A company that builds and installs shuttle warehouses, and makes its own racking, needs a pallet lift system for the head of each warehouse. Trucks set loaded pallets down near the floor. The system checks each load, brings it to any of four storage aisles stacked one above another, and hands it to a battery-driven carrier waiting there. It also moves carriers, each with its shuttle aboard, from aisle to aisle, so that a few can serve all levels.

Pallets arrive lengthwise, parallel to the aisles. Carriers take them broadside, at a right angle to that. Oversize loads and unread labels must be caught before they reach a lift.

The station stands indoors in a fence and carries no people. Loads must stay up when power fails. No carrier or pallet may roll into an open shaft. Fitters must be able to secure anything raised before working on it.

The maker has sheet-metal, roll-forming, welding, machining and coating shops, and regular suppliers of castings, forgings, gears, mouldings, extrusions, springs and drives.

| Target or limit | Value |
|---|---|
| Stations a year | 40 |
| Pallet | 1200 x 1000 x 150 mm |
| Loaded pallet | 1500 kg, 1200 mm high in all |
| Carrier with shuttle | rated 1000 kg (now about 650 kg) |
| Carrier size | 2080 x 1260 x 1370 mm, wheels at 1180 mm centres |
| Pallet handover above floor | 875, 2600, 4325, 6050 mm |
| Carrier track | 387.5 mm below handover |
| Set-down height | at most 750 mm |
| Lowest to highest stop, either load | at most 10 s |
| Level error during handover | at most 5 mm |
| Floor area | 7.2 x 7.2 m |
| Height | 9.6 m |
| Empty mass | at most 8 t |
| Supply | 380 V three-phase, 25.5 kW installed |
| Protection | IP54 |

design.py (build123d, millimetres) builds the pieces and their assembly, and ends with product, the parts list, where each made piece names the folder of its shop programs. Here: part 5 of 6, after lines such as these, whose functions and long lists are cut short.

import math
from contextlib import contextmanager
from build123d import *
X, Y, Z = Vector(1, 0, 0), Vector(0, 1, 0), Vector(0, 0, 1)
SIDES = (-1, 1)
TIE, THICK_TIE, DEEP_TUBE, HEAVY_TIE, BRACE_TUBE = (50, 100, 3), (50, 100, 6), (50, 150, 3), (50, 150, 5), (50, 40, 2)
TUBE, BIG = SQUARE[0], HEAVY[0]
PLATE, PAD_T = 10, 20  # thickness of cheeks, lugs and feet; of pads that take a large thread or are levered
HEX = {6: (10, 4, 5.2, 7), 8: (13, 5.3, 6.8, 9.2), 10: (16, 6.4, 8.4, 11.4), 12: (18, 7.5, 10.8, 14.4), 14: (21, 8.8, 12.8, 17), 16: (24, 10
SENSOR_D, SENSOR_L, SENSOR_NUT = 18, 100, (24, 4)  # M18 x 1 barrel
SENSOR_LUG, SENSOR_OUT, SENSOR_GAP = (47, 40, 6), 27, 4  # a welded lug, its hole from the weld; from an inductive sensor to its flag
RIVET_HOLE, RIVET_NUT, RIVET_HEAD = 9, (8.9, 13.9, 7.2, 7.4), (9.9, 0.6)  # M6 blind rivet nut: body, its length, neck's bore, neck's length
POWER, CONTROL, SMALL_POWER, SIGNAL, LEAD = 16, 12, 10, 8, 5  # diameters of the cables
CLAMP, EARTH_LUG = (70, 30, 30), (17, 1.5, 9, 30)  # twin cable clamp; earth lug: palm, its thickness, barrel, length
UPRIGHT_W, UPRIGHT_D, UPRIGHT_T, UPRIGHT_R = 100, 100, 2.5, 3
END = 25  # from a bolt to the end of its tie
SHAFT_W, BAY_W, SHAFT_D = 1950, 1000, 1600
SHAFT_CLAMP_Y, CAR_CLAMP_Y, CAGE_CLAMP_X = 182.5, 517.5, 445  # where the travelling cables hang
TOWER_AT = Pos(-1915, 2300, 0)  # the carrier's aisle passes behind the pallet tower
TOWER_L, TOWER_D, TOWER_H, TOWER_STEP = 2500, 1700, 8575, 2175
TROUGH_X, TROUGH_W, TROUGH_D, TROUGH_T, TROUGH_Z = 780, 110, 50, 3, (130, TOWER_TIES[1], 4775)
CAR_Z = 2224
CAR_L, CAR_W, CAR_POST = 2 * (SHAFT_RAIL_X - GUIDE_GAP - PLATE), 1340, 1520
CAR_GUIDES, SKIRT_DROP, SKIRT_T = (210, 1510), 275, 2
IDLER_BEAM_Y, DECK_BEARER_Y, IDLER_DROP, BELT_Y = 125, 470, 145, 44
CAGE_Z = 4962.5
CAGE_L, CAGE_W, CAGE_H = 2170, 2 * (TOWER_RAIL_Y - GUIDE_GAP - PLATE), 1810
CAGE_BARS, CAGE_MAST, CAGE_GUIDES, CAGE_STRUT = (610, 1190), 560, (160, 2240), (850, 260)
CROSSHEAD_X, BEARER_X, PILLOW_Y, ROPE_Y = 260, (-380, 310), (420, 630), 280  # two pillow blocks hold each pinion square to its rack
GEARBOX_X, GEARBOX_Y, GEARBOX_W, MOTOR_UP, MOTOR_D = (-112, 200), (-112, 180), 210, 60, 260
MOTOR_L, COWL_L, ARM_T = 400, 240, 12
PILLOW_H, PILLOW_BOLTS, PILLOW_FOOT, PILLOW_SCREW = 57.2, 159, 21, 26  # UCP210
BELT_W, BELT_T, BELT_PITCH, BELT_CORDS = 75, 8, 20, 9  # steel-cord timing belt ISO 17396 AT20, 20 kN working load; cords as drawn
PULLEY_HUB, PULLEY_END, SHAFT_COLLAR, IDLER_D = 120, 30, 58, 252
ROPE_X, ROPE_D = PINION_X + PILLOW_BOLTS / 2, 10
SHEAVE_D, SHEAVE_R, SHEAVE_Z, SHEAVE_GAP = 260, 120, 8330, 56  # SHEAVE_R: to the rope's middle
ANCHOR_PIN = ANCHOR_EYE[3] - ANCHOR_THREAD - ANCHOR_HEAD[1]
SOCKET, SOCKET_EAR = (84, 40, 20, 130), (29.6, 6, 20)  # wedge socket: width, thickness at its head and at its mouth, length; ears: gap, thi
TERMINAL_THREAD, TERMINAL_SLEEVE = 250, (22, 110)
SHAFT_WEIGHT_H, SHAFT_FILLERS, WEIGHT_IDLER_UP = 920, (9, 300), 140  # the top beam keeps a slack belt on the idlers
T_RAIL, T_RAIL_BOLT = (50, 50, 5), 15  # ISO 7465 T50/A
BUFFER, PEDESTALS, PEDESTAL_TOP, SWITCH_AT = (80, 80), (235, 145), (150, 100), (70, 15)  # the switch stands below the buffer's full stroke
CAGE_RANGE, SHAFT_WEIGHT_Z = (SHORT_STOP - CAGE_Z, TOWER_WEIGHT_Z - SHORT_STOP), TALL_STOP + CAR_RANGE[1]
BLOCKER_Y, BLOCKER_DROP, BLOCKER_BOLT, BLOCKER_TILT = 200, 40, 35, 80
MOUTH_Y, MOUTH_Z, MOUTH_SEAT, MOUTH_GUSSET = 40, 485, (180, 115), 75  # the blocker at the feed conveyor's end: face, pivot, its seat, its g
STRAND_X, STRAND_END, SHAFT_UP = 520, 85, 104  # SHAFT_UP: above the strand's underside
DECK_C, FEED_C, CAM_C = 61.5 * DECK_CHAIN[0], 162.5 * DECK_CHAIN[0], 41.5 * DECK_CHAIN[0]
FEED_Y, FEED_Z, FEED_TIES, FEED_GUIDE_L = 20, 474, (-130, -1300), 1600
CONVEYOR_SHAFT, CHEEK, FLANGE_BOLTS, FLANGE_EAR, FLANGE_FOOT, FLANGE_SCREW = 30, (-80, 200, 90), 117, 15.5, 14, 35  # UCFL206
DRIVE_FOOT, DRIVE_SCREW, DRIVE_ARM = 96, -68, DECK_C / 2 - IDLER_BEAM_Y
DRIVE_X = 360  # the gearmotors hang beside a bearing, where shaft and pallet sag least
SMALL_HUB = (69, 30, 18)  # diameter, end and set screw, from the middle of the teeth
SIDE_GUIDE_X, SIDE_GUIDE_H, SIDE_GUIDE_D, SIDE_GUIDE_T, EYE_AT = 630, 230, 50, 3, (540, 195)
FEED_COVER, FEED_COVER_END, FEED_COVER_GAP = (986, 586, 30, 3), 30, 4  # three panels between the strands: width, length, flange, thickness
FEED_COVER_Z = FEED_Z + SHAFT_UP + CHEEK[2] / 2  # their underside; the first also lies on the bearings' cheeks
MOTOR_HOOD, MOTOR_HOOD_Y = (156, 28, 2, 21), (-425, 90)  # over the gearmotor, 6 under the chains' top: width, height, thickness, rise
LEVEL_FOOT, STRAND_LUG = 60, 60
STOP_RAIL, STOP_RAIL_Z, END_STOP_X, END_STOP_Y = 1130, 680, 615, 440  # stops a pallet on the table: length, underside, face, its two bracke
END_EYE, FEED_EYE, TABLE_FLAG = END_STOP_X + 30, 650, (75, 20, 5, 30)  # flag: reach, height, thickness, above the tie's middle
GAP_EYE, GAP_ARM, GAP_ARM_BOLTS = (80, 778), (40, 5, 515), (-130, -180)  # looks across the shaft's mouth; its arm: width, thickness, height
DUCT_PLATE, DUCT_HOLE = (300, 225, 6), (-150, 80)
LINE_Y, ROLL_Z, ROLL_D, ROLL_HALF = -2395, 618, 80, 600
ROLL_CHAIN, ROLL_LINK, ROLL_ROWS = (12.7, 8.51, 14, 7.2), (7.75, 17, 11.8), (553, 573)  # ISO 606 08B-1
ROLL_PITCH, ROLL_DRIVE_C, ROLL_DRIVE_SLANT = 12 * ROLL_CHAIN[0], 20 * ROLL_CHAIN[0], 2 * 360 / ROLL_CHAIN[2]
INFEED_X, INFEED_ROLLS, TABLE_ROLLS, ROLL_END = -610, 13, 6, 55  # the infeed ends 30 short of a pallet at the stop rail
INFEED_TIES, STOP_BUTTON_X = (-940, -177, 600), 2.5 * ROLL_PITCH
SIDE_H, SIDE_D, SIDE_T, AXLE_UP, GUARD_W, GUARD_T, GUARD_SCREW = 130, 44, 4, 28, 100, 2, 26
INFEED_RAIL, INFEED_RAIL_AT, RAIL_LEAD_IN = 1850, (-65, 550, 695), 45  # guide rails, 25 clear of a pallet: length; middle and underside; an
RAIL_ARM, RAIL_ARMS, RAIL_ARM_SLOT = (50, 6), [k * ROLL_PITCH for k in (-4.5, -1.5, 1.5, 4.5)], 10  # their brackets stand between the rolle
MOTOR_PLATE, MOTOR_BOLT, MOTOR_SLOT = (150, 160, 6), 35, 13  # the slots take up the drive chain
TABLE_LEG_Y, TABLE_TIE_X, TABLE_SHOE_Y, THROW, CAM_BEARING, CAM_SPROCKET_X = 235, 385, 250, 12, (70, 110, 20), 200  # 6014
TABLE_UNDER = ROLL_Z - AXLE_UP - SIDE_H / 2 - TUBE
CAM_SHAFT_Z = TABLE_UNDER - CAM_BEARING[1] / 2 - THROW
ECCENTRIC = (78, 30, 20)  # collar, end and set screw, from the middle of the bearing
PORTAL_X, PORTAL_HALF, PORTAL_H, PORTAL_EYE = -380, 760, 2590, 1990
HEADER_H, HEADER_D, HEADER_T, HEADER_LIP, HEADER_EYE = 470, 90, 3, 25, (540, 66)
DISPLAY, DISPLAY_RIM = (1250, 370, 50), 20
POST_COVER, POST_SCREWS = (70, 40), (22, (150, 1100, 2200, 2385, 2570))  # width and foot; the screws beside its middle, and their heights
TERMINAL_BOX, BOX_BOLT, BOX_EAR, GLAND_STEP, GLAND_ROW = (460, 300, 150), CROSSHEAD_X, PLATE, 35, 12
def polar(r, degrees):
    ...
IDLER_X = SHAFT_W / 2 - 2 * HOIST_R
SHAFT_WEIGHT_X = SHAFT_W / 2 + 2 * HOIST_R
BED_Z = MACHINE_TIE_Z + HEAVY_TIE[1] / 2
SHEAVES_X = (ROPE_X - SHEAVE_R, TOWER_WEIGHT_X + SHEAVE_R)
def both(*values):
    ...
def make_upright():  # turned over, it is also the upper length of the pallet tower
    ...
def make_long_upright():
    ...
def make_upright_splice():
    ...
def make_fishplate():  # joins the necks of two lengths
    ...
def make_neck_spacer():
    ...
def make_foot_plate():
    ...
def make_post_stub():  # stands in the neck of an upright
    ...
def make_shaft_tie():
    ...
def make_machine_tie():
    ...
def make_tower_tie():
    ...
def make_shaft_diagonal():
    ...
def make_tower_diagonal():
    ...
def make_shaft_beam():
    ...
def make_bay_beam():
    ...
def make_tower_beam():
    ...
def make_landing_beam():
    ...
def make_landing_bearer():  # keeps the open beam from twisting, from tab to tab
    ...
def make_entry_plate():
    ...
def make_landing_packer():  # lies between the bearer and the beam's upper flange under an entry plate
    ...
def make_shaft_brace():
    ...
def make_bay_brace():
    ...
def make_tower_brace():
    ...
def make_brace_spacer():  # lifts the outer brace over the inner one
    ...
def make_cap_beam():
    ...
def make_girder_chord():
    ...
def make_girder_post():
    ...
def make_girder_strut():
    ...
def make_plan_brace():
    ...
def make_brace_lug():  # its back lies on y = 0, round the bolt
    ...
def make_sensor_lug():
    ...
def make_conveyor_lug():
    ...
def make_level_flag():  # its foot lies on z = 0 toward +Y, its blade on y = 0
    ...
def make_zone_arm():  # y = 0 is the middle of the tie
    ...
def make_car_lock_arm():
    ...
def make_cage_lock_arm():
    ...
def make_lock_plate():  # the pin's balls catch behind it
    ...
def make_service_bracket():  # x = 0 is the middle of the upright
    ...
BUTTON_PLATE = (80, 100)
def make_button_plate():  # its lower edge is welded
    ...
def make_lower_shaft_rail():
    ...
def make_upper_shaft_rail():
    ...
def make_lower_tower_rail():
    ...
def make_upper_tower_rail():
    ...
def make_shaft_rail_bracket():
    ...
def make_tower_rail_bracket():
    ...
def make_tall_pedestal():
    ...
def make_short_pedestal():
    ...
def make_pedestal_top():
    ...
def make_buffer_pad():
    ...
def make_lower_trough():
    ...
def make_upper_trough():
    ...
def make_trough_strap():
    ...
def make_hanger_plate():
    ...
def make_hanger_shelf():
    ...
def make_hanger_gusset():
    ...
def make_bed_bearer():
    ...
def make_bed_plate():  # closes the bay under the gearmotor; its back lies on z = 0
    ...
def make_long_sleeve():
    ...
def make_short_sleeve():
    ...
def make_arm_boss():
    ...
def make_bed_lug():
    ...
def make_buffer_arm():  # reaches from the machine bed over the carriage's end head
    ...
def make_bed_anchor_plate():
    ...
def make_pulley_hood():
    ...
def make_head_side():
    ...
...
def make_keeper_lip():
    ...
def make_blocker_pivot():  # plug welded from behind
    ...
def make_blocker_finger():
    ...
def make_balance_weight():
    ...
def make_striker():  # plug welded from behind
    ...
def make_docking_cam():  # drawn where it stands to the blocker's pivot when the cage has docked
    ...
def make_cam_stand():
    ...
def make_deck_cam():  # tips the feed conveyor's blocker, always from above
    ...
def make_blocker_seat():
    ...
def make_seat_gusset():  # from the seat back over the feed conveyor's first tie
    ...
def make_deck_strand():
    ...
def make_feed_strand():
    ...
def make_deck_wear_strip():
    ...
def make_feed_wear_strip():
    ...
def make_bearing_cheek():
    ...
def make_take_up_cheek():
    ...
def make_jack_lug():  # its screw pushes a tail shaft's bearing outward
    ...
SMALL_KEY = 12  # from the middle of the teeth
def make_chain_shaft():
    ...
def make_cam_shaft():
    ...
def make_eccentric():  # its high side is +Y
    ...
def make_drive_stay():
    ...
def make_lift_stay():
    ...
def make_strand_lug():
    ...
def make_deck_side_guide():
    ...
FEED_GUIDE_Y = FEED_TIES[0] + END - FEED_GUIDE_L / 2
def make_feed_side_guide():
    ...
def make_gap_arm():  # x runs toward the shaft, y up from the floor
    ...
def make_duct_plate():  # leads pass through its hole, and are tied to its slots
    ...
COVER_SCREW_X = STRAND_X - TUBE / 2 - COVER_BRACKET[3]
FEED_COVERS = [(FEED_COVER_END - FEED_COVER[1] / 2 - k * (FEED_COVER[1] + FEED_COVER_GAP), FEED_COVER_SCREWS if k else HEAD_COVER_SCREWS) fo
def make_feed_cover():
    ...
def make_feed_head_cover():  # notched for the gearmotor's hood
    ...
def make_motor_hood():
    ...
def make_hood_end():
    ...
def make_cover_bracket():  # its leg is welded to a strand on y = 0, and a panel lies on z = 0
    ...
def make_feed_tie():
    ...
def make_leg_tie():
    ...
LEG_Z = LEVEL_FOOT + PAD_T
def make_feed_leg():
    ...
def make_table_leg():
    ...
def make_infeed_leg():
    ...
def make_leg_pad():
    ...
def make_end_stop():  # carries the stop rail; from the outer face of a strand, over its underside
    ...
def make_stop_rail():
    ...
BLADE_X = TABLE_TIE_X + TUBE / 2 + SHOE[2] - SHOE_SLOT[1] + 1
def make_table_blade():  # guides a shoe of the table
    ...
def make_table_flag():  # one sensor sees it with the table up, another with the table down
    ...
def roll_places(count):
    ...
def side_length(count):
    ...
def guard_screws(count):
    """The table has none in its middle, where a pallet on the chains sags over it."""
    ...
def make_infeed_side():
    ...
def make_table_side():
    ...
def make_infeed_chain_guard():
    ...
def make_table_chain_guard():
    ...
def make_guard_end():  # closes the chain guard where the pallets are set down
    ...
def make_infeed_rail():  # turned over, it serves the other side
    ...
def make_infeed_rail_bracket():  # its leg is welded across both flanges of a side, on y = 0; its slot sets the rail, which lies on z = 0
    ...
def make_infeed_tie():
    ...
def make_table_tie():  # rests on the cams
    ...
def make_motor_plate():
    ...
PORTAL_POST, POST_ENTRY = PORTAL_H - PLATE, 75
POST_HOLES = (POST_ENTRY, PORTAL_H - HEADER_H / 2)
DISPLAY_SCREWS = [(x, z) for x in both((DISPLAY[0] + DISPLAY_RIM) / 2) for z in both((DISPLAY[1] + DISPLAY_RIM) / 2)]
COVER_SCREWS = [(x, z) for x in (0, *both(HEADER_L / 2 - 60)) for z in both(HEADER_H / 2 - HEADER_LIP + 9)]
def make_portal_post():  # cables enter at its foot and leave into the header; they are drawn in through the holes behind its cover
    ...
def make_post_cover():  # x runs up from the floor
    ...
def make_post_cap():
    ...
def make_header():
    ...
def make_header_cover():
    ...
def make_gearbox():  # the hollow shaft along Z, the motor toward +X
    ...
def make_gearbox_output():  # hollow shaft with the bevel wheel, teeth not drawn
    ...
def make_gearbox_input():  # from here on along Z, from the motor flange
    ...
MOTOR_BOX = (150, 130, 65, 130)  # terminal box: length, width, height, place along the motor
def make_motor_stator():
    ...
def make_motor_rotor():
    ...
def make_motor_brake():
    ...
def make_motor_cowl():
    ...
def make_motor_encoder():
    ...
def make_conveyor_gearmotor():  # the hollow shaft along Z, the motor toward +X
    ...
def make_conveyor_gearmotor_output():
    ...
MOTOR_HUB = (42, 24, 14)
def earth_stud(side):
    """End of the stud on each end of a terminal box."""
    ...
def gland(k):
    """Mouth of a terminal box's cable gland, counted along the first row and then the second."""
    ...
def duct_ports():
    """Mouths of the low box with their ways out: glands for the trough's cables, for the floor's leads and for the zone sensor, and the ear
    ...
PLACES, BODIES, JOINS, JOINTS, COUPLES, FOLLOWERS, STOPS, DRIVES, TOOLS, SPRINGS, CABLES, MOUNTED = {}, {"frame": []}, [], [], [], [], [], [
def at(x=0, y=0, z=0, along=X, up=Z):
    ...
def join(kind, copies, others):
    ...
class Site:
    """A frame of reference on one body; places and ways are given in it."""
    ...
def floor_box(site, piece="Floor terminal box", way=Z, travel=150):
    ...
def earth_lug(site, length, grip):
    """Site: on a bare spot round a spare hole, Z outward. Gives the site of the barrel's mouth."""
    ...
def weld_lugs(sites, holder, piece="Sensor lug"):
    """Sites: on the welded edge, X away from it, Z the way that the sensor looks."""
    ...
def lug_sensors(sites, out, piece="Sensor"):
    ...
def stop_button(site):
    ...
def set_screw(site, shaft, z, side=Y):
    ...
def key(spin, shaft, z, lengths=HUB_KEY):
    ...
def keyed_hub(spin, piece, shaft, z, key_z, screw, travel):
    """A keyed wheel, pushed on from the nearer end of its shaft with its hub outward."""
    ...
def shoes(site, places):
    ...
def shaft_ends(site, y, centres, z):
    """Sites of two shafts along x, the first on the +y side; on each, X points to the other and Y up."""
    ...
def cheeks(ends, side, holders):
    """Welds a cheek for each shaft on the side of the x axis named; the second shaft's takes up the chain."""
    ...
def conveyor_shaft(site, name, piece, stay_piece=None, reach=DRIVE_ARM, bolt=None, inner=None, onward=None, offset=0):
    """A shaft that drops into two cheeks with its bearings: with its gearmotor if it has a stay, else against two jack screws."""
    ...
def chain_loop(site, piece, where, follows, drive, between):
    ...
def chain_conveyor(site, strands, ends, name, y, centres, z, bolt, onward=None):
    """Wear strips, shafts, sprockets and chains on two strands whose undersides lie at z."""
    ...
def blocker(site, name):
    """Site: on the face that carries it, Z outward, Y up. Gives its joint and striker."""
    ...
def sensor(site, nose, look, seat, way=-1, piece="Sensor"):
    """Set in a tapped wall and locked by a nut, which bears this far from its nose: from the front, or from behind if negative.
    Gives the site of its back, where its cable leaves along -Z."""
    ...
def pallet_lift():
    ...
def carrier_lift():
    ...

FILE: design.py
def legs(site, piece, top, places, holder):
    posts = site.fit(piece, [at(x, y, (top + LEG_Z) / 2, Z, X) for x, y in places], -Z, weld=holder)
    for (x, y), post in zip(places, posts):
        site.fit("Leg pad", [Pos(x, y, LEVEL_FOOT)], -Z, weld=[post])
    return posts


def level_feet(site, places):
    for x, y in places:
        with site.aside("levelling foot", -Z, 50):
            MOUNTED.extend(site.fit("Levelling foot", [Pos(x, y, 0)]))
            site.fit("Nut M16", [Pos(x, y, LEVEL_FOOT - HEX[16][2])], travel=60)


def roller_frame(site, kind, count, tie, ties):
    """Weldment of two sides, ties and the motor's plate. Gives the ties, the sides, of which the second has the chains, and the motor's site."""
    beams = site.fit(tie, ties)
    sides = site.fit(kind + " side", [at(0, side * ROLL_HALF, ROLL_Z - AXLE_UP, side * X) for side in SIDES], weld=beams)
    dx, dz = polar(ROLL_DRIVE_C, ROLL_DRIVE_SLANT)
    motor = site.moved(at(roll_places(count)[-1] - dx, ROLL_HALF, ROLL_Z - dz, X, Y))
    motor.fit("Motor plate", [at(along=X, up=-Z)], -Z, 50, weld=sides[1:])
    return beams, sides, motor


def rollers(site, kind, count, motor):
    name, places = kind.lower(), roll_places(count)
    spin = motor.joint(name + " rollers")
    by = motor.put([motor.place("Roller gearmotor"), spin.place("Roller gearmotor shaft")], Z, 70)
    motor.bolt(8, 20, [(x, y, -MOTOR_PLATE[2]) for x in both(MOTOR_BOLT) for y in both(MOTOR_BOLT)], -Z)
    hub = spin.moved(at(0, 0, ROLL_ROWS[1] - ROLL_HALF, X, -Z))
    wheel = hub.fit("Motor sprocket", travel=40)[0]
    set_screw(hub, 20, MOTOR_HUB[2])
    DRIVES.append({"joint": spin.body, "by": by, "rated": 100, "peak": 200, "speed": 300})
    axles = [site.moved(at(x, 0, ROLL_Z, X, Y)) for x in places[::-1]]
    shells = []
    for k, axle in enumerate(axles):
        roll = axle.joint(f"{name} roller {k + 1}")
        shells.append((roll.body, site.put([axle.place("Roller axle"), roll.place("Conveyor roller")])[1]))
    for side in SIDES:
        site.bolt(10, 25, [(x, side * (ROLL_HALF + SIDE_T), ROLL_Z) for x in places], side * Y)
    chain_loop(motor, "Roller drive chain", Location((0, 0, ROLL_ROWS[1] - ROLL_HALF), (0, 0, -ROLL_DRIVE_SLANT)), shells[0][0], spin.body, [wheel, shells[0][1]])
    for k in range(1, count):
        chain_loop(axles[k], "Roller chain", Pos(0, 0, ROLL_ROWS[1 - k % 2]), shells[k][0], shells[k - 1][0], [shells[k - 1][1], shells[k][1]])
    top = ROLL_Z - AXLE_UP + SIDE_H / 2
    site.bring([site.place(kind + " chain guard", Pos(0, ROLL_HALF + SIDE_D - GUARD_W / 2, top))], Z * 10, -Y * 150, Z * 150)
    for piece, z, out in (("Button screw M6x16", top + GUARD_T, Z), ("Lock nut M6", top - SIDE_T, -Z)):
        site.screw(piece, [(x, ROLL_HALF + GUARD_SCREW, z) for x in guard_screws(count)], out, 20)


def cover_deck(feed):
    (_, h, t, rise), (head, *others) = MOTOR_HOOD, [Pos(0, y, FEED_COVER_Z) for y, _ in FEED_COVERS]
    top = FEED_COVER_Z + rise
    with feed.aside("head cover"):
        hood = feed.fit("Motor hood", [at(DRIVE_X, sum(MOTOR_HOOD_Y) / 2, top, Y, -X)])
        feed.fit("Hood end", [at(DRIVE_X, MOTOR_HOOD_Y[0], top - h / 2, X, Y)], -Z, weld=hood)
        feed.fit("Feed head cover", [head], weld=hood)
    feed.fit("Feed cover", others)
    feed.screw("Button screw M6x10", [(x, y + dy, FEED_COVER_Z + FEED_COVER[3]) for y, screws in FEED_COVERS for dy in screws for x in both(COVER_SCREW_X)], Z, 20)


def infeed():
    feed = Site("frame", Pos(SHAFT_W / 2, 0, 0))
    middle = FEED_Y - FEED_C / 2
    shafts, cam_shafts = shaft_ends(feed, middle, FEED_C, FEED_Z + SHAFT_UP), shaft_ends(feed, LINE_Y, CAM_C, CAM_SHAFT_Z)
    table_legs, mouth = [LINE_Y + TABLE_LEG_Y, LINE_Y - TABLE_LEG_Y], feed.moved(at(0, MOUTH_Y, MOUTH_Z, -X, Y))
    with feed.aside("feed conveyor"):
        with feed.aside("feed frame"):
            ties = feed.fit("Feed tie", [Pos(0, y, FEED_Z - TUBE / 2) for y in (*FEED_TIES, FEED_Y - DRIVE_ARM)])
            for tie, y in zip(ties, FEED_TIES):
                legs(feed, "Feed leg", FEED_Z - TUBE, [(x, y) for x in both(STRAND_X)], [tie])
            pairs, strands = [], []
            for side in SIDES:
                strand = feed.fit("Feed strand", [at(side * STRAND_X, middle, FEED_Z + DEEP_TUBE[1] / 2, Y)], weld=ties)
                cheeks(shafts, side, strand * 2)
                pairs.append(legs(feed, "Table leg", FEED_Z, [(side * STRAND_X, y) for y in table_legs], strand))
                cheeks(cam_shafts, side, pairs[-1])
                blade = side * (BLADE_X + STRAND_X - TUBE / 2) / 2
                feed.fit("Table blade", [at(blade, LINE_Y + y + T_RAIL[2] / 2, FEED_Z + 70, X, -Y) for y in both(TABLE_SHOE_Y)], -side * X, weld=strand)
                feed.fit("Cover bracket", [at(side * (STRAND_X - TUBE / 2), y + dy, FEED_COVER_Z, side * Y) for y, screws in FEED_COVERS for dy in screws], -side * X, weld=strand)
                strands += strand
            stops = feed.fit("End stop", [at(STRAND_X + TUBE / 2, LINE_Y + y + PLATE / 2, FEED_Z, X, -Y) for y in both(END_STOP_Y)], X, weld=strand)
            stop_rail = feed.fit("Stop rail", [at(END_STOP_X + TUBE / 2, LINE_Y, STOP_RAIL_Z + TUBE / 2, Y)], weld=stops)
            for y, *pair in zip(table_legs, *pairs):
                feed.fit("Leg tie", [Pos(0, y, CAM_SHAFT_Z - SHAFT_UP - TUBE / 2)], Y, 60, weld=pair)
            gussets = feed.fit("Seat gusset", [at(x + PLATE / 2, MOUTH_Y - PLATE, MOUTH_Z, -Y, -X) for x in both(MOUTH_GUSSET)], weld=ties[:1])
            mouth.fit("Blocker seat", [Pos(0, 0, -PLATE)], weld=gussets)
            duct = feed.moved(at(-SIDE_GUIDE_X - SIDE_GUIDE_D, FEED_Y - DRIVE_ARM + (TUBE - DUCT_PLATE[0]) / 2, FEED_Z, -Y, -X))
            duct.fit("Duct plate", weld=ties[2:])
            arrived = weld_lugs([feed.moved(at(END_EYE, LINE_Y, STOP_RAIL_Z + TUBE, Z, -X))], *stop_rail, "Conveyor lug")
            reach, flag = TABLE_FLAG[2] / 2 + SENSOR_GAP + END, TABLE_UNDER + TUBE / 2 + TABLE_FLAG[3] - THROW
            up_down = weld_lugs([feed.moved(at(TUBE / 2 - STRAND_X, LINE_Y + s * reach, flag + s * THROW, X, -s * Y)) for s in SIDES], strands[0], "Conveyor lug")
        level_feet(feed, [(x, y) for x in both(STRAND_X) for y in (*FEED_TIES, *table_legs)])
        earths = [earth_lug(feed.moved(at(0, FEED_TIES[1], FEED_Z - TUBE, -Y, -Z)), 70, TUBE)]
    chain_conveyor(feed, strands, shafts, "feed", middle, FEED_C, FEED_Z, (80, TUBE))
    for side in SIDES:
        feed.fit("Feed side guide", [at(side * SIDE_GUIDE_X, FEED_GUIDE_Y, FEED_Z + SIDE_GUIDE_H / 2, -side * Y)])
        feed.bolt(10, 70, [(side * (SIDE_GUIDE_X + 30), y, FEED_Z - TUBE) for y in FEED_TIES], -Z, TUBE + SIDE_GUIDE_T)
    name, striker = blocker(mouth, "feed blocker")
    mouth.bolt(10, 25, [(x, BLOCKER_DROP, -PLATE) for x in both(BLOCKER_BOLT)], -Z)
    FOLLOWERS.append({"joint": name, "between": [striker, "Deck cam-1"], "toward": -1})
    arm = -SIDE_GUIDE_X - SIDE_GUIDE_T - GAP_ARM[1]
    feed.fit("Gap sensor arm", [at(arm, 0, 0, Y, X)], -X)
    feed.bolt(8, 25, [(arm, y, GAP_ARM[2]) for y in GAP_ARM_BOLTS], -X, GAP_ARM[1] + SIDE_GUIDE_T)
    gap = sensor(feed, (-SIDE_GUIDE_X, *GAP_EYE), X, arm + SIDE_GUIDE_X)
    marks = lug_sensors(up_down, END, "Level sensor") + lug_sensors(arrived, END)
    marks += [sensor(feed, (SIDE_GUIDE_X, FEED_GUIDE_Y + y, FEED_Z + EYE_AT[1]), -X, -SIDE_GUIDE_T) for y in both(FEED_EYE)]

    def cams(side):
        def on_shaft(spin):
            wheel = keyed_hub(spin, "Chain sprocket", CONVEYOR_SHAFT, side * CAM_SPROCKET_X, side * (CAM_SPROCKET_X + SMALL_KEY), SMALL_HUB[2], 330)
            for s in SIDES:
                cam = spin.moved(Pos(0, 0, s * TABLE_TIE_X))
                key(cam, CONVEYOR_SHAFT, SMALL_KEY)
                with cam.aside("cam", s * Z, 150):
                    disc = cam.fit("Eccentric")
                    race = cam.fit("Cam bearing", [Pos(0, THROW, -CAM_BEARING[2] / 2)], -Z, 30)
                join("press", disc, race)
                set_screw(cam, CONVEYOR_SHAFT, ECCENTRIC[2], -Y)
            return wheel, race[0]
        return on_shaft

    lift, (first, race) = conveyor_shaft(cam_shafts[0], "table lift", "Cam shaft", "Lift stay", CAM_C / 2 + TABLE_LEG_Y, (80, TUBE), cams(-1))
    twin, (second, _) = conveyor_shaft(cam_shafts[1], "second cam shaft", "Cam shaft", inner=cams(1))
    chain_loop(cam_shafts[0], "Cam chain", Pos(0, 0, -CAM_SPROCKET_X), twin.body, lift.body, [first, second])
    table = feed.moved(Pos(0, LINE_Y, 0)).joint("roller table", "slide", range=[-2 * THROW, 0])
    with table.aside("roller table", Z, 350):
        with table.aside("table frame"):
            ties, _, table_motor = roller_frame(table, "Table", TABLE_ROLLS, "Table tie", [at(side * TABLE_TIE_X, 0, TABLE_UNDER + TUBE / 2, Y, side * X) for side in SIDES])
            table.fit("Table flag", [at(-TABLE_TIE_X - TUBE / 2, -TABLE_FLAG[2] / 2, TABLE_UNDER + TUBE / 2, -X, Y)], -X, weld=ties[:1])
        shoes(table, [at(side * (TABLE_TIE_X + TUBE / 2), y, TABLE_UNDER + TUBE / 2, Y, side * X) for side in SIDES for y in both(TABLE_SHOE_Y)])
        rollers(table, "Table", TABLE_ROLLS, table_motor)
    FOLLOWERS.append({"joint": table.body, "between": [ties[0], race], "toward": -1})
    cover_deck(feed)

    line = Site("frame", Pos(INFEED_X, LINE_Y, 0))
    base_box = floor_box(line.moved(Pos(250, 0, 0)))
    corners = [[(x, y) for y in both(ROLL_HALF + SIDE_D - TUBE / 2)] for x in INFEED_TIES]
    button = line.moved(at(STOP_BUTTON_X, -ROLL_HALF - SIDE_T, ROLL_Z - AXLE_UP, X, -Y))
    rail_x, rail_y, rail_z = INFEED_RAIL_AT
    with line.aside("roller conveyor", Z, 700):
        with line.aside("infeed frame"):
            ties, sides, line_motor = roller_frame(line, "Infeed", INFEED_ROLLS, "Infeed tie", [at(x, 0, TABLE_UNDER + TUBE / 2, Y) for x in INFEED_TIES])
            for tie, pair in zip(ties, corners):
                legs(line, "Infeed leg", TABLE_UNDER, pair, [tie])
            line.fit("Guard end", [at(-side_length(INFEED_ROLLS) / 2, ROLL_HALF + SIDE_D - GUARD_W / 2, ROLL_Z - AXLE_UP, Y, -X)], -X, weld=sides[1:])
            for side in SIDES:
                line.fit("Infeed rail bracket", [at(x, side * (ROLL_HALF + SIDE_D), rail_z, side * X) for x in RAIL_ARMS], side * Y, weld=[sides[side > 0]])
            entry = weld_lugs([line.moved(at(INFEED_TIES[1] - TUBE / 2, ROLL_HALF / 2, TABLE_UNDER + TUBE / 2, -X))], ties[1], "Conveyor lug")
        level_feet(line, sum(corners, []))
        earths.append(earth_lug(line.moved(at(INFEED_TIES[1], 0, TABLE_UNDER, Y, -Z)), 70, TUBE))
        stop_button(button)
        entry = lug_sensors(entry, 70)[0]
        rollers(line, "Infeed", INFEED_ROLLS, line_motor)
        for side in SIDES:
            line.fit("Infeed guide rail", [at(rail_x, side * rail_y, rail_z + BRACE_TUBE[1] / 2, X, -side * Z)])
            line.bolt(8, 60, [(x, side * rail_y, rail_z + BRACE_TUBE[1]) for x in RAIL_ARMS], Z, BRACE_TUBE[1] + RAIL_ARM[1], 2)

    portal, z = Site("frame", Pos(PORTAL_X, LINE_Y, 0)), PORTAL_H - HEADER_H / 2
    with portal.aside("portal", Z, 800):
        header = portal.fit("Header", [at(-HEADER_D / 2, 0, z, -Y)])
        join("press", portal.screw("Clinch nut M6", [(HEADER_D / 2 - HEADER_T, y, z + dz) for y, dz in COVER_SCREWS], -X, 10), header)
        posts = []
        for side in SIDES:
            post = portal.fit("Portal post", [at(0, side * PORTAL_HALF, PLATE + PORTAL_POST / 2, Z, side * Y)], side * Y, weld=header)
            MOUNTED.extend(portal.fit("Foot plate", [Pos(0, side * PORTAL_HALF, 0)], -Z, weld=post))
            portal.fit("Post cap", [Pos(0, side * PORTAL_HALF, PORTAL_H)], weld=post)
            posts.append(post)
    for side, post in zip(SIDES, posts):
        join("press", portal.screw("Grommet", [(0, side * (PORTAL_HALF - BIG / 2), z) for z in POST_HOLES], -side * Y, 20), post)
    screen = portal.moved(at(HEADER_T - HEADER_D / 2, 0, z, -Y, -X))
    screen.fit("Display", way=-Z)
    screen.screw("Button screw M6x10", [(x, y, HEADER_T) for x, y in DISPLAY_SCREWS], Z, 20)
    eyes = [sensor(portal, (HEADER_EYE[1] - HEADER_D / 2, y, z - HEADER_H / 2 - 5), -Z, 5, 1) for y in both(HEADER_EYE[0])]
    eyes.append(sensor(portal, (0, PORTAL_HALF - BIG / 2 - 40, PORTAL_EYE), -Y, 40, 1))
    for side, post in zip(SIDES, posts):
        cover = portal.moved(at(0, side * (PORTAL_HALF + BIG / 2), 0, Z, side * Y))
        holes = [Vector(height, POST_SCREWS[0]) for height in POST_SCREWS[1]]
        join("crimp", cover.screw("Rivet nut M6", holes, Z, 20), post)
        cover.fit("Post cover", [Pos(0, 0, RIVET_HEAD[1])])
        cover.screw("Button screw M6x16", [p + Z * (RIVET_HEAD[1] + SKIRT_T) for p in holes], Z, 20)
    back = portal.moved(at(HEADER_D / 2, 0, z, Y, X))
    back.fit("Header cover")
    back.screw("Button screw M6x10", [(x, y, SKIRT_T) for x, y in COVER_SCREWS], Z, 20)
    portal.fit("Barcode reader", [Pos(0, y, PORTAL_H + PAD_T) for y in both(PORTAL_HALF)], travel=30)
    return dict(feed=feed, table=table, line=line, portal=portal, button=button, base_box=base_box, feed_drive=shafts[0], lift_drive=cam_shafts[0], table_motor=table_motor, line_motor=line_motor,
                eyes=eyes, marks=marks, entry=entry, gap=gap, duct=duct, earths=earths)



LANES = {POWER: (0, 36), SMALL_POWER: (0, 36), CONTROL: (0, 16), SIGNAL: (-12, 25)}  # in the hollow of an upright
LEAD_LANE, LEAD_STEP, FLOOR_RUN, FOOT_ENTRY = 25, 7, 25, 150
BED_ENTRY = BED_Z + BIG + BUTTON_PLATE[1] - BUTTON_PLATE[0] / 2  # where the cables leave the uprights for the machine bed
SHAFT_LOOP_Z, TOWER_LOOP_Z, SHAFT_LOOP_TOP, CAR_DROP_X = 1900, 2700, 4145, 730  # travelling cables; a loop's bottom moves half as far as its lift


def points(site, *corners):
    return [Vector(site.point(*corner)) for corner in corners]


def run(site, d, *corners, bend=4):
    """Waypoints on one body through corners in the product's frame, bent to a radius of so many diameters."""
    ways = [(b - a).normalized() for a, b in zip(corners, corners[1:])]
    stops = [(corners[0], ways[0])]
    for corner, before, after in zip(corners[1:], ways, ways[1:]):
        lead = bend * d * math.tan(math.radians(before.get_angle(after)) / 2)
        stops += [(corner - before * lead, before), (corner + after * lead, after)] * (lead > 0.1)
    return [[site.body, [round(c, 1) for c in p], [round(c, 3) for c in way]] for p, way in stops + [(corners[-1], ways[-1])]]


def cable(d, *runs, finish="black rubber"):
    CABLES.append({"d": d, "finish": finish, "through": sum(runs, [])})

def wrap(site, x, y, z, r, angles):
    """Waypoints round a wheel whose axis lies along Y, at rising or falling angles from +X toward +Z."""
    spoke, turn = lambda a: X.rotate(Axis.Y, -a), 90 if angles[-1] > angles[0] else -90
    return [[site.body, site.point(Vector(x, y, z) + spoke(a) * r), site.way(spoke(a + turn))] for a in angles]


def leave(site, point, way):
    return [[site.body, site.point(*point), site.way(way)]]


def from_box(box, k, reach):
    return points(box, gland(k), gland(k) + Y * reach)


def climb(post, lane, start, end):
    """Into an upright's neck, along its hollow and out again."""
    x, y = lane
    return points(post, (x, 2 * UPRIGHT_D, start), (x, y, start), (x, y, end), (x, 2 * UPRIGHT_D, end))


def onward(corners, *moves):
    """More corners, each move a letter and the coordinate that it goes to."""
    for axis, value in moves:
        corners = corners + [Vector(*[value if letter == axis else c for letter, c in zip("xyz", corners[-1])])]
    return corners


def link(first, order, last):
    """Joins two runs of corners along the axes in this order; what is left of the way goes aslant."""
    corners = onward(first, *[(axis, getattr(last[0], axis.upper())) for axis in order]) + last
    return [p for p, q in zip(corners, corners[1:] + [None]) if q is None or (p - q).length > 0.01]


def into_sensor(back, reach=25):
    return points(back, (0, 0, -reach), (0, 0, 0))


def into_button(button):
    return points(button, (70, 0, 80), (70, 0, 25), (34, 0, 25))


def into_switch(pedestal, back):
    return points(pedestal, (4 * SWITCH_AT[0], 0, FLOOR_RUN), (SWITCH_AT[0], 0, FLOOR_RUN)) + points(back, (0, 0, 0))


def earth_lead(box, stud, order, lug):
    start = points(box, stud, stud + X * math.copysign(65, stud.X))
    cable(LEAD, run(box, LEAD, *link(start, order, points(lug, (50, 0, 0), (0, 0, 0)))), finish="green plastic")


def hoist_motor_leads(motor):
    """Diameter and last corners of the cables for the windings, the brake with the thermistor, and the encoder."""
    length, _, height, place = MOTOR_BOX
    box = lambda across: points(motor, *[(MOTOR_D / 2 + height - 30, across, place + length / 2 + reach) for reach in (160, 0)])
    return [(POWER, box(25)), (CONTROL, box(-25)), (SIGNAL, points(motor, *[(0, 0, MOTOR_L + COWL_L + 12 + reach) for reach in (50, 0)]))]


def into_conveyor_motor(shaft, offset=0):
    return points(shaft, *[(x, -10, offset + 2.5 * GLAND_STEP) for x in (300, 220)])


def into_roller_motor(motor):
    return points(motor, *[(0, 90, z) for z in (320, 235)])


def wire_pallet_lift(shaft, car, weight, spin, starts, ends, motor, base_box, car_box, deck_drive, eyes, slack, marks, bed_ends, service, earth, switches):
    mouth, top, low, r = ANCHOR_PIN - SOCKET_EAR[2] - SOCKET[3], BED_Z + BIG + PILLOW_H, -IDLER_DROP, (IDLER_D + BELT_T) / 2
    for start, end, middle in zip(starts, ends, both(BELT_Y)):
        for k in range(BELT_CORDS):
            row = (k / (BELT_CORDS - 1) - 0.5) * (BELT_W - BELT_T)
            y = middle + row
            over = [wrap(Site(body, shaft.origin), SHAFT_W / 2, y, top, r, angles) for body, angles in (("frame", (180, 135, 94)), (spin.body, (91, 89)), ("frame", (86, 45, 0)))]
            under = wrap(Site(weight.body, shaft.origin), SHAFT_WEIGHT_X, y, SHAFT_WEIGHT_Z + SHAFT_WEIGHT_H + WEIGHT_IDLER_UP, r, range(180, 361, 45))
            cable(BELT_T, leave(start, (0, row, mouth), -Z), wrap(car, -IDLER_X, y, low, r, (180, 225, 270)), wrap(car, IDLER_X, y, low, r, (270, 315, 360)), *over, under,
                  leave(end, (0, row, mouth), Z), finish="blackened steel")

    front_left, front_right, rear_left, rear_middle, rear_right = [Site("frame", where) for where in (Pos(), Pos(SHAFT_W + BAY_W, 0, 0), *[at(x, SHAFT_D, 0, -X) for x in (0, SHAFT_W, SHAFT_W + BAY_W)])]
    for k, (d, end) in enumerate(hoist_motor_leads(motor)):
        up = climb(rear_right, LANES[d], 280 - 30 * k, BED_ENTRY - 30 * k)
        cable(d, run(shaft, d, *link(link(from_box(base_box, k, up[0].X - base_box.point(gland(k))[0]), "z", up), "xzy", end)))
    head = CAR_Z + TIE[1] + CAR_POST
    for k, d, side in ((0, SMALL_POWER, -1), (1, CONTROL, 1)):
        gap, drop, rise = k * GLAND_STEP, Vector(SHAFT_W - (TIE[0] + CLAMP[2]) / 2, SHAFT_D / 2 + SHAFT_CLAMP_Y), Vector((SHAFT_W + CAR_L + CLAMP[2]) / 2, SHAFT_D / 2 + CAR_CLAMP_Y)
        drop, rise = drop - Y * side * GLAND_STEP / 2, rise + Y * side * GLAND_STEP / 2
        up = climb(rear_middle, LANES[d], 200 + 30 * k, SHAFT_LOOP_TOP + gap)
        fixed = link(onward(from_box(base_box, 3 + k, 130 + 30 * k), ("z", up[0].Z)), "yx", up) + [drop + Z * up[-1].Z]
        fixed = onward(onward(fixed, ("z", SHAFT_LOOP_Z - gap)) + [rise + Z * (SHAFT_LOOP_Z - gap)], ("z", SHAFT_LOOP_Z + 100))
        aboard = onward([rise + Z * head], ("z", head + DEEP_TUBE[1] + 40), ("x", SHAFT_W / 2 + CAR_DROP_X - 30 * k), ("y", 400 - 30 * k), ("z", CAR_Z + 40))
        cable(d, run(shaft, d, *fixed), run(car, d, *link(aboard, "xz", from_box(car_box, 2 + k, 100 + 30 * k)[::-1])))
    cable(SMALL_POWER, run(car, SMALL_POWER, *link(onward(from_box(car_box, 8, 60), ("z", CAR_Z - 30)), "xyz", into_conveyor_motor(deck_drive, -DRIVE_X))))
    for k, back in zip((10, 0, 11), eyes):
        cable(LEAD, run(car, LEAD, *link(onward(into_sensor(back)[::-1], ("z", CAR_Z - 50)), "xyz", from_box(car_box, k, 30)[::-1])))
    for k, post, back in zip((6, 5), (front_left, rear_left), slack):
        up = climb(post, (-2 * LEAD_STEP, LEAD_LANE), FOOT_ENTRY, back.origin.position.Z)
        cable(LEAD, run(shaft, LEAD, *link(link(onward(from_box(base_box, k, 30), ("z", FLOOR_RUN)), "yxz", up), "xy", into_sensor(back))))
    for k, back in enumerate(marks):
        down = onward(into_sensor(back, 25 + LEAD_STEP * k)[::-1], ("z", CAR_Z + TIE[1] + 25), ("x", SHAFT_W / 2 + CAR_DROP_X), ("z", CAR_Z - 15))
        cable(LEAD, run(car, LEAD, *link(down, "xyz", from_box(car_box, 6 - k, 30)[::-1])))
    for k, end in enumerate(bed_ends):
        up = climb(front_right, ((k - 1) * LEAD_STEP, LEAD_LANE), FOOT_ENTRY, BED_ENTRY)
        cable(LEAD, run(shaft, LEAD, *link(link(from_box(base_box, 11 - k, up[0].X - base_box.point(gland(k))[0]), "z", up), "yxz", end)))
    for k, end in enumerate((into_sensor(service[1]), into_button(service[0]))):
        cable(LEAD, run(shaft, LEAD, *link(from_box(base_box, 2 * GLAND_ROW - 1 - k, 30 + LEAD_STEP * k), "yxz", end)))
    for k, end in enumerate(switches):
        cable(LEAD, run(shaft, LEAD, *link(onward(from_box(base_box, 7 + k, 45), ("z", FLOOR_RUN)), "yx", into_switch(*end))))
    earth_lead(base_box, earth_stud(-1), "yzx", earth)


def wire_carrier_lift(tower, cage, weight, starts, ends, motor, base_box, cage_box, marks, slack, button, zone, service, earth, switches):
    sleeve, (x0, y0, _) = (0, 0, -TERMINAL_THREAD - TERMINAL_SLEEVE[1]), TOWER_AT.position
    for start, end, y in zip(starts, ends, both(ROPE_Y)):  # wire ropes
        plumb = leave(Site(cage.body, start.origin), (0, 0, sleeve[2] - 50), -Z)
        cable(ROPE_D, leave(start, sleeve, -Z), plumb, *[wrap(tower, x, y, SHEAVE_Z, SHEAVE_R, angles) for x, angles in zip(SHEAVES_X, ((0, 45, 90), (90, 135, 180)))], leave(end, sleeve, Z), finish="grey steel")
    drop_y, rise_y = y0 - (TOWER_D - TIE[0] - CLAMP[2]) / 2, y0 - (CAGE_W + CLAMP[2]) / 2
    top, floor, side, stud = duct_ports()
    mouth = lambda port: points(base_box, port[0])
    for k, d in enumerate((POWER, CONTROL)):
        rise, bottom = Vector(x0 + CAGE_CLAMP_X + (0.5 - k) * GLAND_STEP, rise_y), TOWER_LOOP_Z - k * GLAND_STEP
        fixed = onward(mouth(top[k]), ("z", TROUGH_Z[-1] + 90), ("y", drop_y), ("z", bottom))
        fixed = onward(fixed + [rise + Z * bottom], ("z", TOWER_LOOP_Z + 100))
        aboard = [rise + Z * (CAGE_Z + CAGE_BARS[1] + dz) for dz in both(TUBE)]
        cable(d, run(tower, d, *fixed, bend=3), run(cage, d, *link(aboard, "zyx", from_box(cage_box, 11 - k, 100 + k * GLAND_STEP)[::-1])))
    for k, (d, end) in enumerate(hoist_motor_leads(motor)):
        cable(d, run(cage, d, *link(from_box(cage_box, k, 70 + k * GLAND_STEP), "xzy", end)))
    roof, beside = CAGE_Z + CAGE_H - BIG - LEAD_STEP, CROSSHEAD_X + BIG / 2 + LEAD_STEP
    for k, back in enumerate(marks):
        gap = LEAD_STEP * k
        across = onward(into_sensor(back, 32 - LEAD_STEP * (k == 1))[::-1], ("z", roof - gap), ("x", x0 + beside + gap))
        cable(LEAD, run(cage, LEAD, *link(across, "yxz", from_box(cage_box, 4 + k, 35)[::-1])))
    for k, back in enumerate(slack):
        start = from_box(cage_box, 9 - k, 45 - 20 * k)
        cable(LEAD, run(cage, LEAD, *link(start, "zxy", into_sensor(back, start[0].X - back.origin.position.X + 70 * k))))
    cable(LEAD, run(cage, LEAD, *link(onward(from_box(cage_box, 3, 35), ("z", roof), ("x", x0 - beside)), "yxz", into_button(button)[1:])))
    up = climb(tower.moved(at(TOWER_L / 2, -TOWER_D / 2, 0, Y)), (0, LEAD_LANE), FOOT_ENTRY, zone.origin.position.Z - 80)
    up[0], up[-1] = up[0] + X * 70, up[-1] + X * 60
    cable(LEAD, run(tower, LEAD, *link(link(mouth(side), "x", up), "yxz", into_sensor(zone))))
    for k, end in enumerate((into_button(service[0]), into_sensor(service[1]))):
        cable(LEAD, run(tower, LEAD, *link(onward(mouth(floor[2 + k]), ("y", y0 + 540 + LEAD_STEP * k)), "xyz", end)))
    for k, end in enumerate(switches):
        cable(LEAD, run(tower, LEAD, *link(mouth(floor[1 - k]), "yx", into_switch(*end)[k:])))
    earth_lead(base_box, stud[0], "xz", earth)


def wire_infeed(feed, table, line, portal, button, base_box, feed_drive, lift_drive, table_motor, line_motor, eyes, marks, entry, gap, duct, earths):
    d = SMALL_POWER
    lane = lambda k: from_box(base_box, k, 360 - 15 * k)
    for k, end in ((8, into_roller_motor(line_motor)), (9, into_conveyor_motor(feed_drive, -DRIVE_X)), (11, into_conveyor_motor(lift_drive))):
        cable(d, run(feed, d, *link(lane(k), "xyz", end)))
    end = into_roller_motor(table_motor)
    rise = onward(lane(10), ("x", end[0].X), ("y", end[0].Y + 120), ("z", FOOT_ENTRY))  # it rises aslant, and gives as the table lifts
    cable(d, run(feed, d, *rise), run(table, d, end[0] - Z * 60, *end))
    cable(LEAD, run(line, LEAD, *link(onward(from_box(base_box, 7, 30), ("z", TERMINAL_BOX[2] + 40)), "xyz", into_button(button))))
    upper = lambda k: from_box(base_box, 2 * GLAND_ROW - 1 - k, 110 + LEAD_STEP * k)
    for k, back in enumerate(marks):
        start = upper(k) if k else onward(upper(k), ("z", 2 * FLOOR_RUN))  # the first passes under the second
        cable(LEAD, run(feed, LEAD, *link(start, "xyz", into_sensor(back, 53 - LEAD_STEP * k))))
    hole = points(duct, (0, DUCT_HOLE[0], -40))
    cable(LEAD, run(feed, LEAD, *link(onward(link(upper(len(marks)), "xyz", hole), ("x", into_sensor(gap)[0].X), ("z", GAP_ARM[2])), "yz", into_sensor(gap))), finish="grey plastic")
    cable(LEAD, run(line, LEAD, *link(from_box(base_box, GLAND_ROW, 0)[:1], "yx", into_sensor(entry)[1:])))
    earth_lead(base_box, earth_stud(1), "yxz", earths[0])
    earth_lead(base_box, earth_stud(-1), "xz", earths[1])
    high, inner, behind = PORTAL_H - HEADER_H / 2, PORTAL_HALF - BIG / 2, HEADER_EYE[1] - HEADER_D / 2
    for k, d in enumerate((LEAD, LEAD, LEAD, SIGNAL, LEAD, LEAD)):  # side by side through the holes of the rear post
        dx, dz = polar(LEAD_STEP, 60 * k)
        start = from_box(base_box, 6 - k, 40)
        up = start + points(portal, (dx, inner - 100, POST_ENTRY + dz), (dx, PORTAL_HALF + 32 + dz, POST_ENTRY + dz))
        over = onward(up, ("z", high + dz), ("y", LINE_Y + inner - 15))
        along = over + points(portal, (behind + dz, inner - 50, high + dz))
        stud = lambda side: points(portal, *[(0, side * PORTAL_HALF, PORTAL_H - drop) for drop in (60, 0)])
        corners = [link(along, "y", into_sensor(eyes[1])), link(along, "y", into_sensor(eyes[0])), onward(up, ("z", PORTAL_EYE - 100)) + into_sensor(eyes[2]),
                   onward(over, ("y", LINE_Y + DISPLAY[0] / 2 + DISPLAY_RIM)), onward(up, ("z", PORTAL_H - 150)) + stud(1),
                   onward(along, ("y", LINE_Y - inner + 50)) + points(portal, (0, 15 - inner, high), (0, -PORTAL_HALF, high)) + stud(-1)][k]
        cable(d, run(portal, d, *corners))


def copies(piece, shape):
    return [where * shape for where in PLACES[piece]]


def made(folder, material, finish):
    return {"folder": folder, "material": material, "finish": finish}


def tapped(d, mouth, way, depth):
    pitch = {6: 1, 8: 1.25, 10: 1.5, 12: 1.75, 16: 2, SENSOR_D: 1, 20: 2.5}[d]
    return {"male": False, "d": d, "pitch": pitch, "from": list(mouth), "to": list(Vector(mouth) + way * depth)}


S235, S355, C45, ALLOY, IRON, ACETAL = "mild steel S235", "structural steel S355", "steel C45", "alloy steel 42CrMo4", "cast iron", "acetal (POM)"
WHITE, GREY, BLACK, RED, ZINC = "#e2e2de paint", "#8f9193 paint", "#18181a paint", "#d02310 paint", "zinc steel"
CARRIER_UNIT, SHUTTLE_UNIT = "shuttle carrier vehicle", "pallet shuttle vehicle"
HOIST_UNIT = "helical-bevel gearbox 12.9:1, hollow shaft 50, with 380 V 11 kW 1460 rpm three-phase induction motor, 150 N m brake and absolute encoder"
CONVEYOR_UNIT = "helical-bevel gear motor 47:1, hollow shaft 30, three-phase induction 380 V 0.75 kW 30 rpm 215 N m, with 10 N m brake and encoder"
ROLLER_UNIT = "helical gear motor 28:1, shaft 20, three-phase induction 380 V 0.55 kW 50 rpm 100 N m, with encoder"
BOX_UNIT = "steel terminal box 460 x 300 x 150 IP65 with terminals, earth bar, two earth studs, a keyed connector and "

if __name__ == "__main__":
    wire_pallet_lift(**pallet_lift())
    wire_carrier_lift(**carrier_lift())
    wire_infeed(**infeed())
    assembly = Compound(children=[
        *copies("Upright", make_upright()),  # Upright
        *copies("Long upright", make_long_upright()),  # Long upright
        *copies("Upright splice", make_upright_splice()),  # Upright splice
        *copies("Shaft tie", make_shaft_tie()),  # Shaft tie
        *copies("Machine tie", make_machine_tie()),  # Machine tie
        *copies("Tower tie", make_tower_tie()),  # Tower tie
        *copies("Shaft diagonal", make_shaft_diagonal()),  # Shaft diagonal
        *copies("Tower diagonal", make_tower_diagonal()),  # Tower diagonal
        *copies("Post stub", make_post_stub()),  # Post stub
        *copies("Cap beam", make_cap_beam()),  # Cap beam
        *copies("Girder chord", make_girder_chord()),  # Girder chord
        *copies("Girder post", make_girder_post()),  # Girder post
        *copies("Girder strut", make_girder_strut()),  # Girder strut
        *copies("Landing bearer", make_landing_bearer()),  # Landing bearer
        *copies("Tall pedestal", make_tall_pedestal()),  # Tall pedestal
        *copies("Short pedestal", make_short_pedestal()),  # Short pedestal
        *copies("Feed strand", make_feed_strand()),  # Feed strand
        *copies("Feed tie", make_feed_tie()),  # Feed tie
        *copies("Stop rail", make_stop_rail()),  # Stop rail
        *copies("Leg tie", make_leg_tie()),  # Leg tie
        *copies("Feed leg", make_feed_leg()),  # Feed leg
        *copies("Table leg", make_table_leg()),  # Table leg
        *copies("Infeed leg", make_infeed_leg()),  # Infeed leg
        *copies("Infeed tie", make_infeed_tie()),  # Infeed tie
        *copies("Infeed guide rail", make_infeed_rail()),  # Infeed guide rail
        *copies("Table tie", make_table_tie()),  # Table tie
        *copies("Portal post", make_portal_post()),  # Portal post
        *copies("Deck strand", make_deck_strand()),  # Deck strand
        *copies("Cam stand", make_cam_stand()),  # Cam stand
        *copies("Lower shaft rail", make_lower_shaft_rail()),  # Lower shaft rail
        *copies("Upper shaft rail", make_upper_shaft_rail()),  # Upper shaft rail
        *copies("Bed bearer", make_bed_bearer()),  # Bed bearer
        *copies("Head side", make_head_side()),  # Head side
        *copies("Head cross beam", make_head_cross_beam()),  # Head cross beam
        *copies("Head spine", make_head_spine()),  # Head spine
        *copies("Carriage sill", make_car_sill()),  # Carriage sill
        *copies("Carriage end sill", make_car_end_sill()),  # Carriage end sill
        *copies("Idler beam", make_idler_beam()),  # Idler beam
        *copies("Deck bearer", make_deck_bearer()),  # Deck bearer
        *copies("Carriage post", make_car_post()),  # Carriage post
        *copies("Carriage head", make_car_head()),  # Carriage head
        *copies("Carriage end head", make_car_end_head()),  # Carriage end head
        *copies("Cage side", make_cage_side()),  # Cage side
        *copies("Cage top side", make_cage_top_side()),  # Cage top side
        *copies("Cage cross bar", make_cage_cross_bar()),  # Cage cross bar
        *copies("Cage sill", make_cage_sill()),  # Cage sill
        *copies("Cage post", make_cage_post()),  # Cage post
        *copies("Cage mast", make_cage_mast()),  # Cage mast
        *copies("Cage bar", make_cage_bar()),  # Cage bar
        *copies("Cage short bar", make_cage_short_bar()),  # Cage short bar
        *copies("Cage strut", make_cage_strut()),  # Cage strut
        *copies("Cage track", make_cage_track()),  # Cage track
        *copies("Crosshead", make_crosshead()),  # Crosshead
        *copies("Drive bearer", make_drive_bearer()),  # Drive bearer
        *copies("Shaft weight stile", make_shaft_weight_stile()),  # Shaft weight stile
        *copies("Tower weight stile", make_tower_weight_stile()),  # Tower weight stile
        *copies("Weight beam", make_weight_beam()),  # Weight beam
        *copies("Shaft brace", make_shaft_brace()),  # Shaft brace
        *copies("Bay brace", make_bay_brace()),  # Bay brace
        *copies("Tower brace", make_tower_brace()),  # Tower brace
        *copies("Lower tower rail", make_lower_tower_rail()),  # Lower tower rail
        *copies("Upper tower rail", make_upper_tower_rail()),  # Upper tower rail
        *copies("Shaft beam", make_shaft_beam()),  # Shaft beam
        *copies("Bay beam", make_bay_beam()),  # Bay beam
        *copies("Tower beam", make_tower_beam()),  # Tower beam
        *copies("Brace spacer", make_brace_spacer()),  # Brace spacer
        *copies("Deck side guide", make_deck_side_guide()),  # Deck side guide
        *copies("Feed side guide", make_feed_side_guide()),  # Feed side guide
        *copies("Feed cover", make_feed_cover()),  # Feed cover
        *copies("Feed head cover", make_feed_head_cover()),  # Feed head cover
        *copies("Motor hood", make_motor_hood()),  # Motor hood
        *copies("Hood end", make_hood_end()),  # Hood end
        *copies("Cover bracket", make_cover_bracket()),  # Cover bracket
        *copies("Infeed chain guard", make_infeed_chain_guard()),  # Infeed chain guard
        *copies("Table chain guard", make_table_chain_guard()),  # Table chain guard
        *copies("Header cover", make_header_cover()),  # Header cover
        *copies("Foot plate", make_foot_plate()),  # Foot plate
        *copies("Landing beam", make_landing_beam()),  # Landing beam
        *copies("Landing packer", make_landing_packer()),  # Landing packer
        *copies("Entry plate", make_entry_plate()),  # Entry plate
        *copies("End stop", make_end_stop()),  # End stop
        *copies("Pedestal top", make_pedestal_top()),  # Pedestal top
        *copies("Lower cable trough", make_lower_trough()),  # Lower cable trough
        *copies("Upper cable trough", make_upper_trough()),  # Upper cable trough
        *copies("Trough strap", make_trough_strap()),  # Trough strap
        *copies("Leg pad", make_leg_pad()),  # Leg pad
        *copies("Table blade", make_table_blade()),  # Table blade
        *copies("Infeed side", make_infeed_side()),  # Infeed side
        *copies("Infeed rail bracket", make_infeed_rail_bracket()),  # Infeed rail bracket
        *copies("Table side", make_table_side()),  # Table side
        *copies("Motor plate", make_motor_plate()),  # Motor plate
        *copies("Post cap", make_post_cap()),  # Post cap
        *copies("Header", make_header()),  # Header
        *copies("Sheave plate", make_sheave_plate()),  # Sheave plate
        *copies("Sheave cheek", make_sheave_cheek()),  # Sheave cheek
        *copies("Bearing cheek", make_bearing_cheek()),  # Bearing cheek
        *copies("Strand lug", make_strand_lug()),  # Strand lug
        *copies("Docking cam", make_docking_cam()),  # Docking cam
        *copies("Shaft rail bracket", make_shaft_rail_bracket()),  # Shaft rail bracket
        *copies("Tower rail bracket", make_tower_rail_bracket()),  # Tower rail bracket
        *copies("Pulley hood", make_pulley_hood()),  # Pulley hood
        *copies("Torque arm", make_torque_arm()),  # Torque arm
        *copies("Drive stay", make_drive_stay()),  # Drive stay
        *copies("Lift stay", make_lift_stay()),  # Lift stay
        *copies("Hanger plate", make_hanger_plate()),  # Hanger plate
        *copies("Hanger shelf", make_hanger_shelf()),  # Hanger shelf
        *copies("Hanger gusset", make_hanger_gusset()),  # Hanger gusset
        *copies("Buffer pad", make_buffer_pad()),  # Buffer pad
        *copies("Buffer arm", make_buffer_arm()),  # Buffer arm
        *copies("Bed lug", make_bed_lug()),  # Bed lug
        *copies("Bed plate", make_bed_plate()),  # Bed plate
        *copies("Bed anchor plate", make_bed_anchor_plate()),  # Bed anchor plate
        *copies("Carriage cheek", make_car_cheek()),  # Carriage cheek
        *copies("Weight cheek", make_weight_cheek()),  # Weight cheek
        *copies("Guide plate", make_guide_plate()),  # Guide plate
        *copies("Guide lug", make_guide_lug()),  # Guide lug
        *copies("Mast foot", make_mast_foot()),  # Mast foot
        *copies("Front drive pan", make_front_pan()),  # Front drive pan
        *copies("Rear drive pan", make_rear_pan()),  # Rear drive pan
        *copies("Pan end", make_pan_end()),  # Pan end
        *copies("Front skirt", make_front_skirt()),  # Front skirt
        *copies("Side skirt", make_side_skirt()),  # Side skirt
        *copies("Wide filler", make_wide_filler()),  # Wide filler
        *copies("Narrow filler", make_narrow_filler()),  # Narrow filler
        *copies("Weight cover", make_weight_cover()),  # Weight cover
        *copies("Blocker base", make_blocker_base()),  # Blocker base
        *copies("Balance weight", make_balance_weight()),  # Balance weight
        *copies("Keeper block", make_keeper_block()),  # Keeper block
        *copies("Keeper lip", make_keeper_lip()),  # Keeper lip
        *copies("Blocker finger", make_blocker_finger()),  # Blocker finger
        *copies("Blocker pivot", make_blocker_pivot()),  # Blocker pivot
        *copies("Striker", make_striker()),  # Striker
        *copies("Long sleeve", make_long_sleeve()),  # Long sleeve
        *copies("Short sleeve", make_short_sleeve()),  # Short sleeve
        *copies("Spring cup", make_spring_cup()),  # Spring cup
        *copies("Sheave", make_sheave()),  # Sheave
        *copies("Idler pulley", make_idler_pulley()),  # Idler pulley
        *copies("Pinion", make_pinion()),  # Pinion
        *copies("Drive shaft", make_drive_shaft()),  # Drive shaft
        *copies("Cross shaft", make_cross_shaft()),  # Cross shaft
        *copies("Chain shaft", make_chain_shaft()),  # Chain shaft
        *copies("Cam shaft", make_cam_shaft()),  # Cam shaft
        *copies("Sheave pin", make_sheave_pin()),  # Sheave pin
        *copies("Idler pin", make_idler_pin()),  # Idler pin
        *copies("Outer spacer", make_outer_spacer()),  # Outer spacer
        *copies("Inner spacer", make_inner_spacer()),  # Inner spacer
        *copies("Idler spacer", make_idler_spacer()),  # Idler spacer
        *copies("Belt anchor", make_belt_anchor()),  # Belt anchor
        *copies("Eccentric", make_eccentric()),  # Eccentric
        *copies("Guide shoe", make_guide_shoe()),  # Guide shoe
        *copies("Deck wear strip", make_deck_wear_strip()),  # Deck wear strip
        *copies("Feed wear strip", make_feed_wear_strip()),  # Feed wear strip
        *copies("Fishplate", make_fishplate()),  # Fishplate
        *copies("Neck spacer", make_neck_spacer()),  # Neck spacer
        *copies("Plan brace", make_plan_brace()),  # Plan brace
        *copies("Brace lug", make_brace_lug()),  # Brace lug
        *copies("Sensor lug", make_sensor_lug()),  # Sensor lug
        *copies("Conveyor lug", make_conveyor_lug()),  # Conveyor lug
        *copies("Level flag", make_level_flag()),  # Level flag
        *copies("Zone sensor arm", make_zone_arm()),  # Zone sensor arm
        *copies("Carriage lock arm", make_car_lock_arm()),  # Carriage lock arm
        *copies("Cage lock arm", make_cage_lock_arm()),  # Cage lock arm
        *copies("Lock plate", make_lock_plate()),  # Lock plate
        *copies("Service bracket", make_service_bracket()),  # Service bracket
        *copies("Button plate", make_button_plate()),  # Button plate
        *copies("Arm boss", make_arm_boss()),  # Arm boss
        *copies("Sheave seat", make_sheave_seat()),  # Sheave seat
        *copies("Pinion spacer", make_pinion_spacer()),  # Pinion spacer
        *copies("Strike plate", make_strike_plate()),  # Strike plate
        *copies("Mast cap", make_mast_cap()),  # Mast cap
        *copies("Deck cam", make_deck_cam()),  # Deck cam
        *copies("Blocker seat", make_blocker_seat()),  # Blocker seat
        *copies("Seat gusset", make_seat_gusset()),  # Seat gusset
        *copies("Take-up cheek", make_take_up_cheek()),  # Take-up cheek
        *copies("Jack lug", make_jack_lug()),  # Jack lug
        *copies("Gap sensor arm", make_gap_arm()),  # Gap sensor arm
        *copies("Duct plate", make_duct_plate()),  # Duct plate
        *copies("Table flag", make_table_flag()),  # Table flag
        *copies("Guard end", make_guard_end()),  # Guard end
        *copies("Post cover", make_post_cover()),  # Post cover
        *copies("Hoist gearbox", make_gearbox()),  # Hoist gearbox
        *copies("Hoist gearbox output", make_gearbox_output()),  # Hoist gearbox output
        *copies("Hoist gearbox input", make_gearbox_input()),  # Hoist gearbox input
        *copies("Hoist motor stator", make_motor_stator()),  # Hoist motor stator
        *copies("Hoist motor rotor", make_motor_rotor()),  # Hoist motor rotor
        *copies("Hoist motor brake", make_motor_brake()),  # Hoist motor brake
        *copies("Hoist motor cowl", make_motor_cowl()),  # Hoist motor cowl
        *copies("Hoist motor encoder", make_motor_encoder()),  # Hoist motor encoder
        *copies("Conveyor gearmotor", make_conveyor_gearmotor()),  # Conveyor gearmotor
        *copies("Conveyor gearmotor output", make_conveyor_gearmotor_output()),  # Conveyor gearmotor output
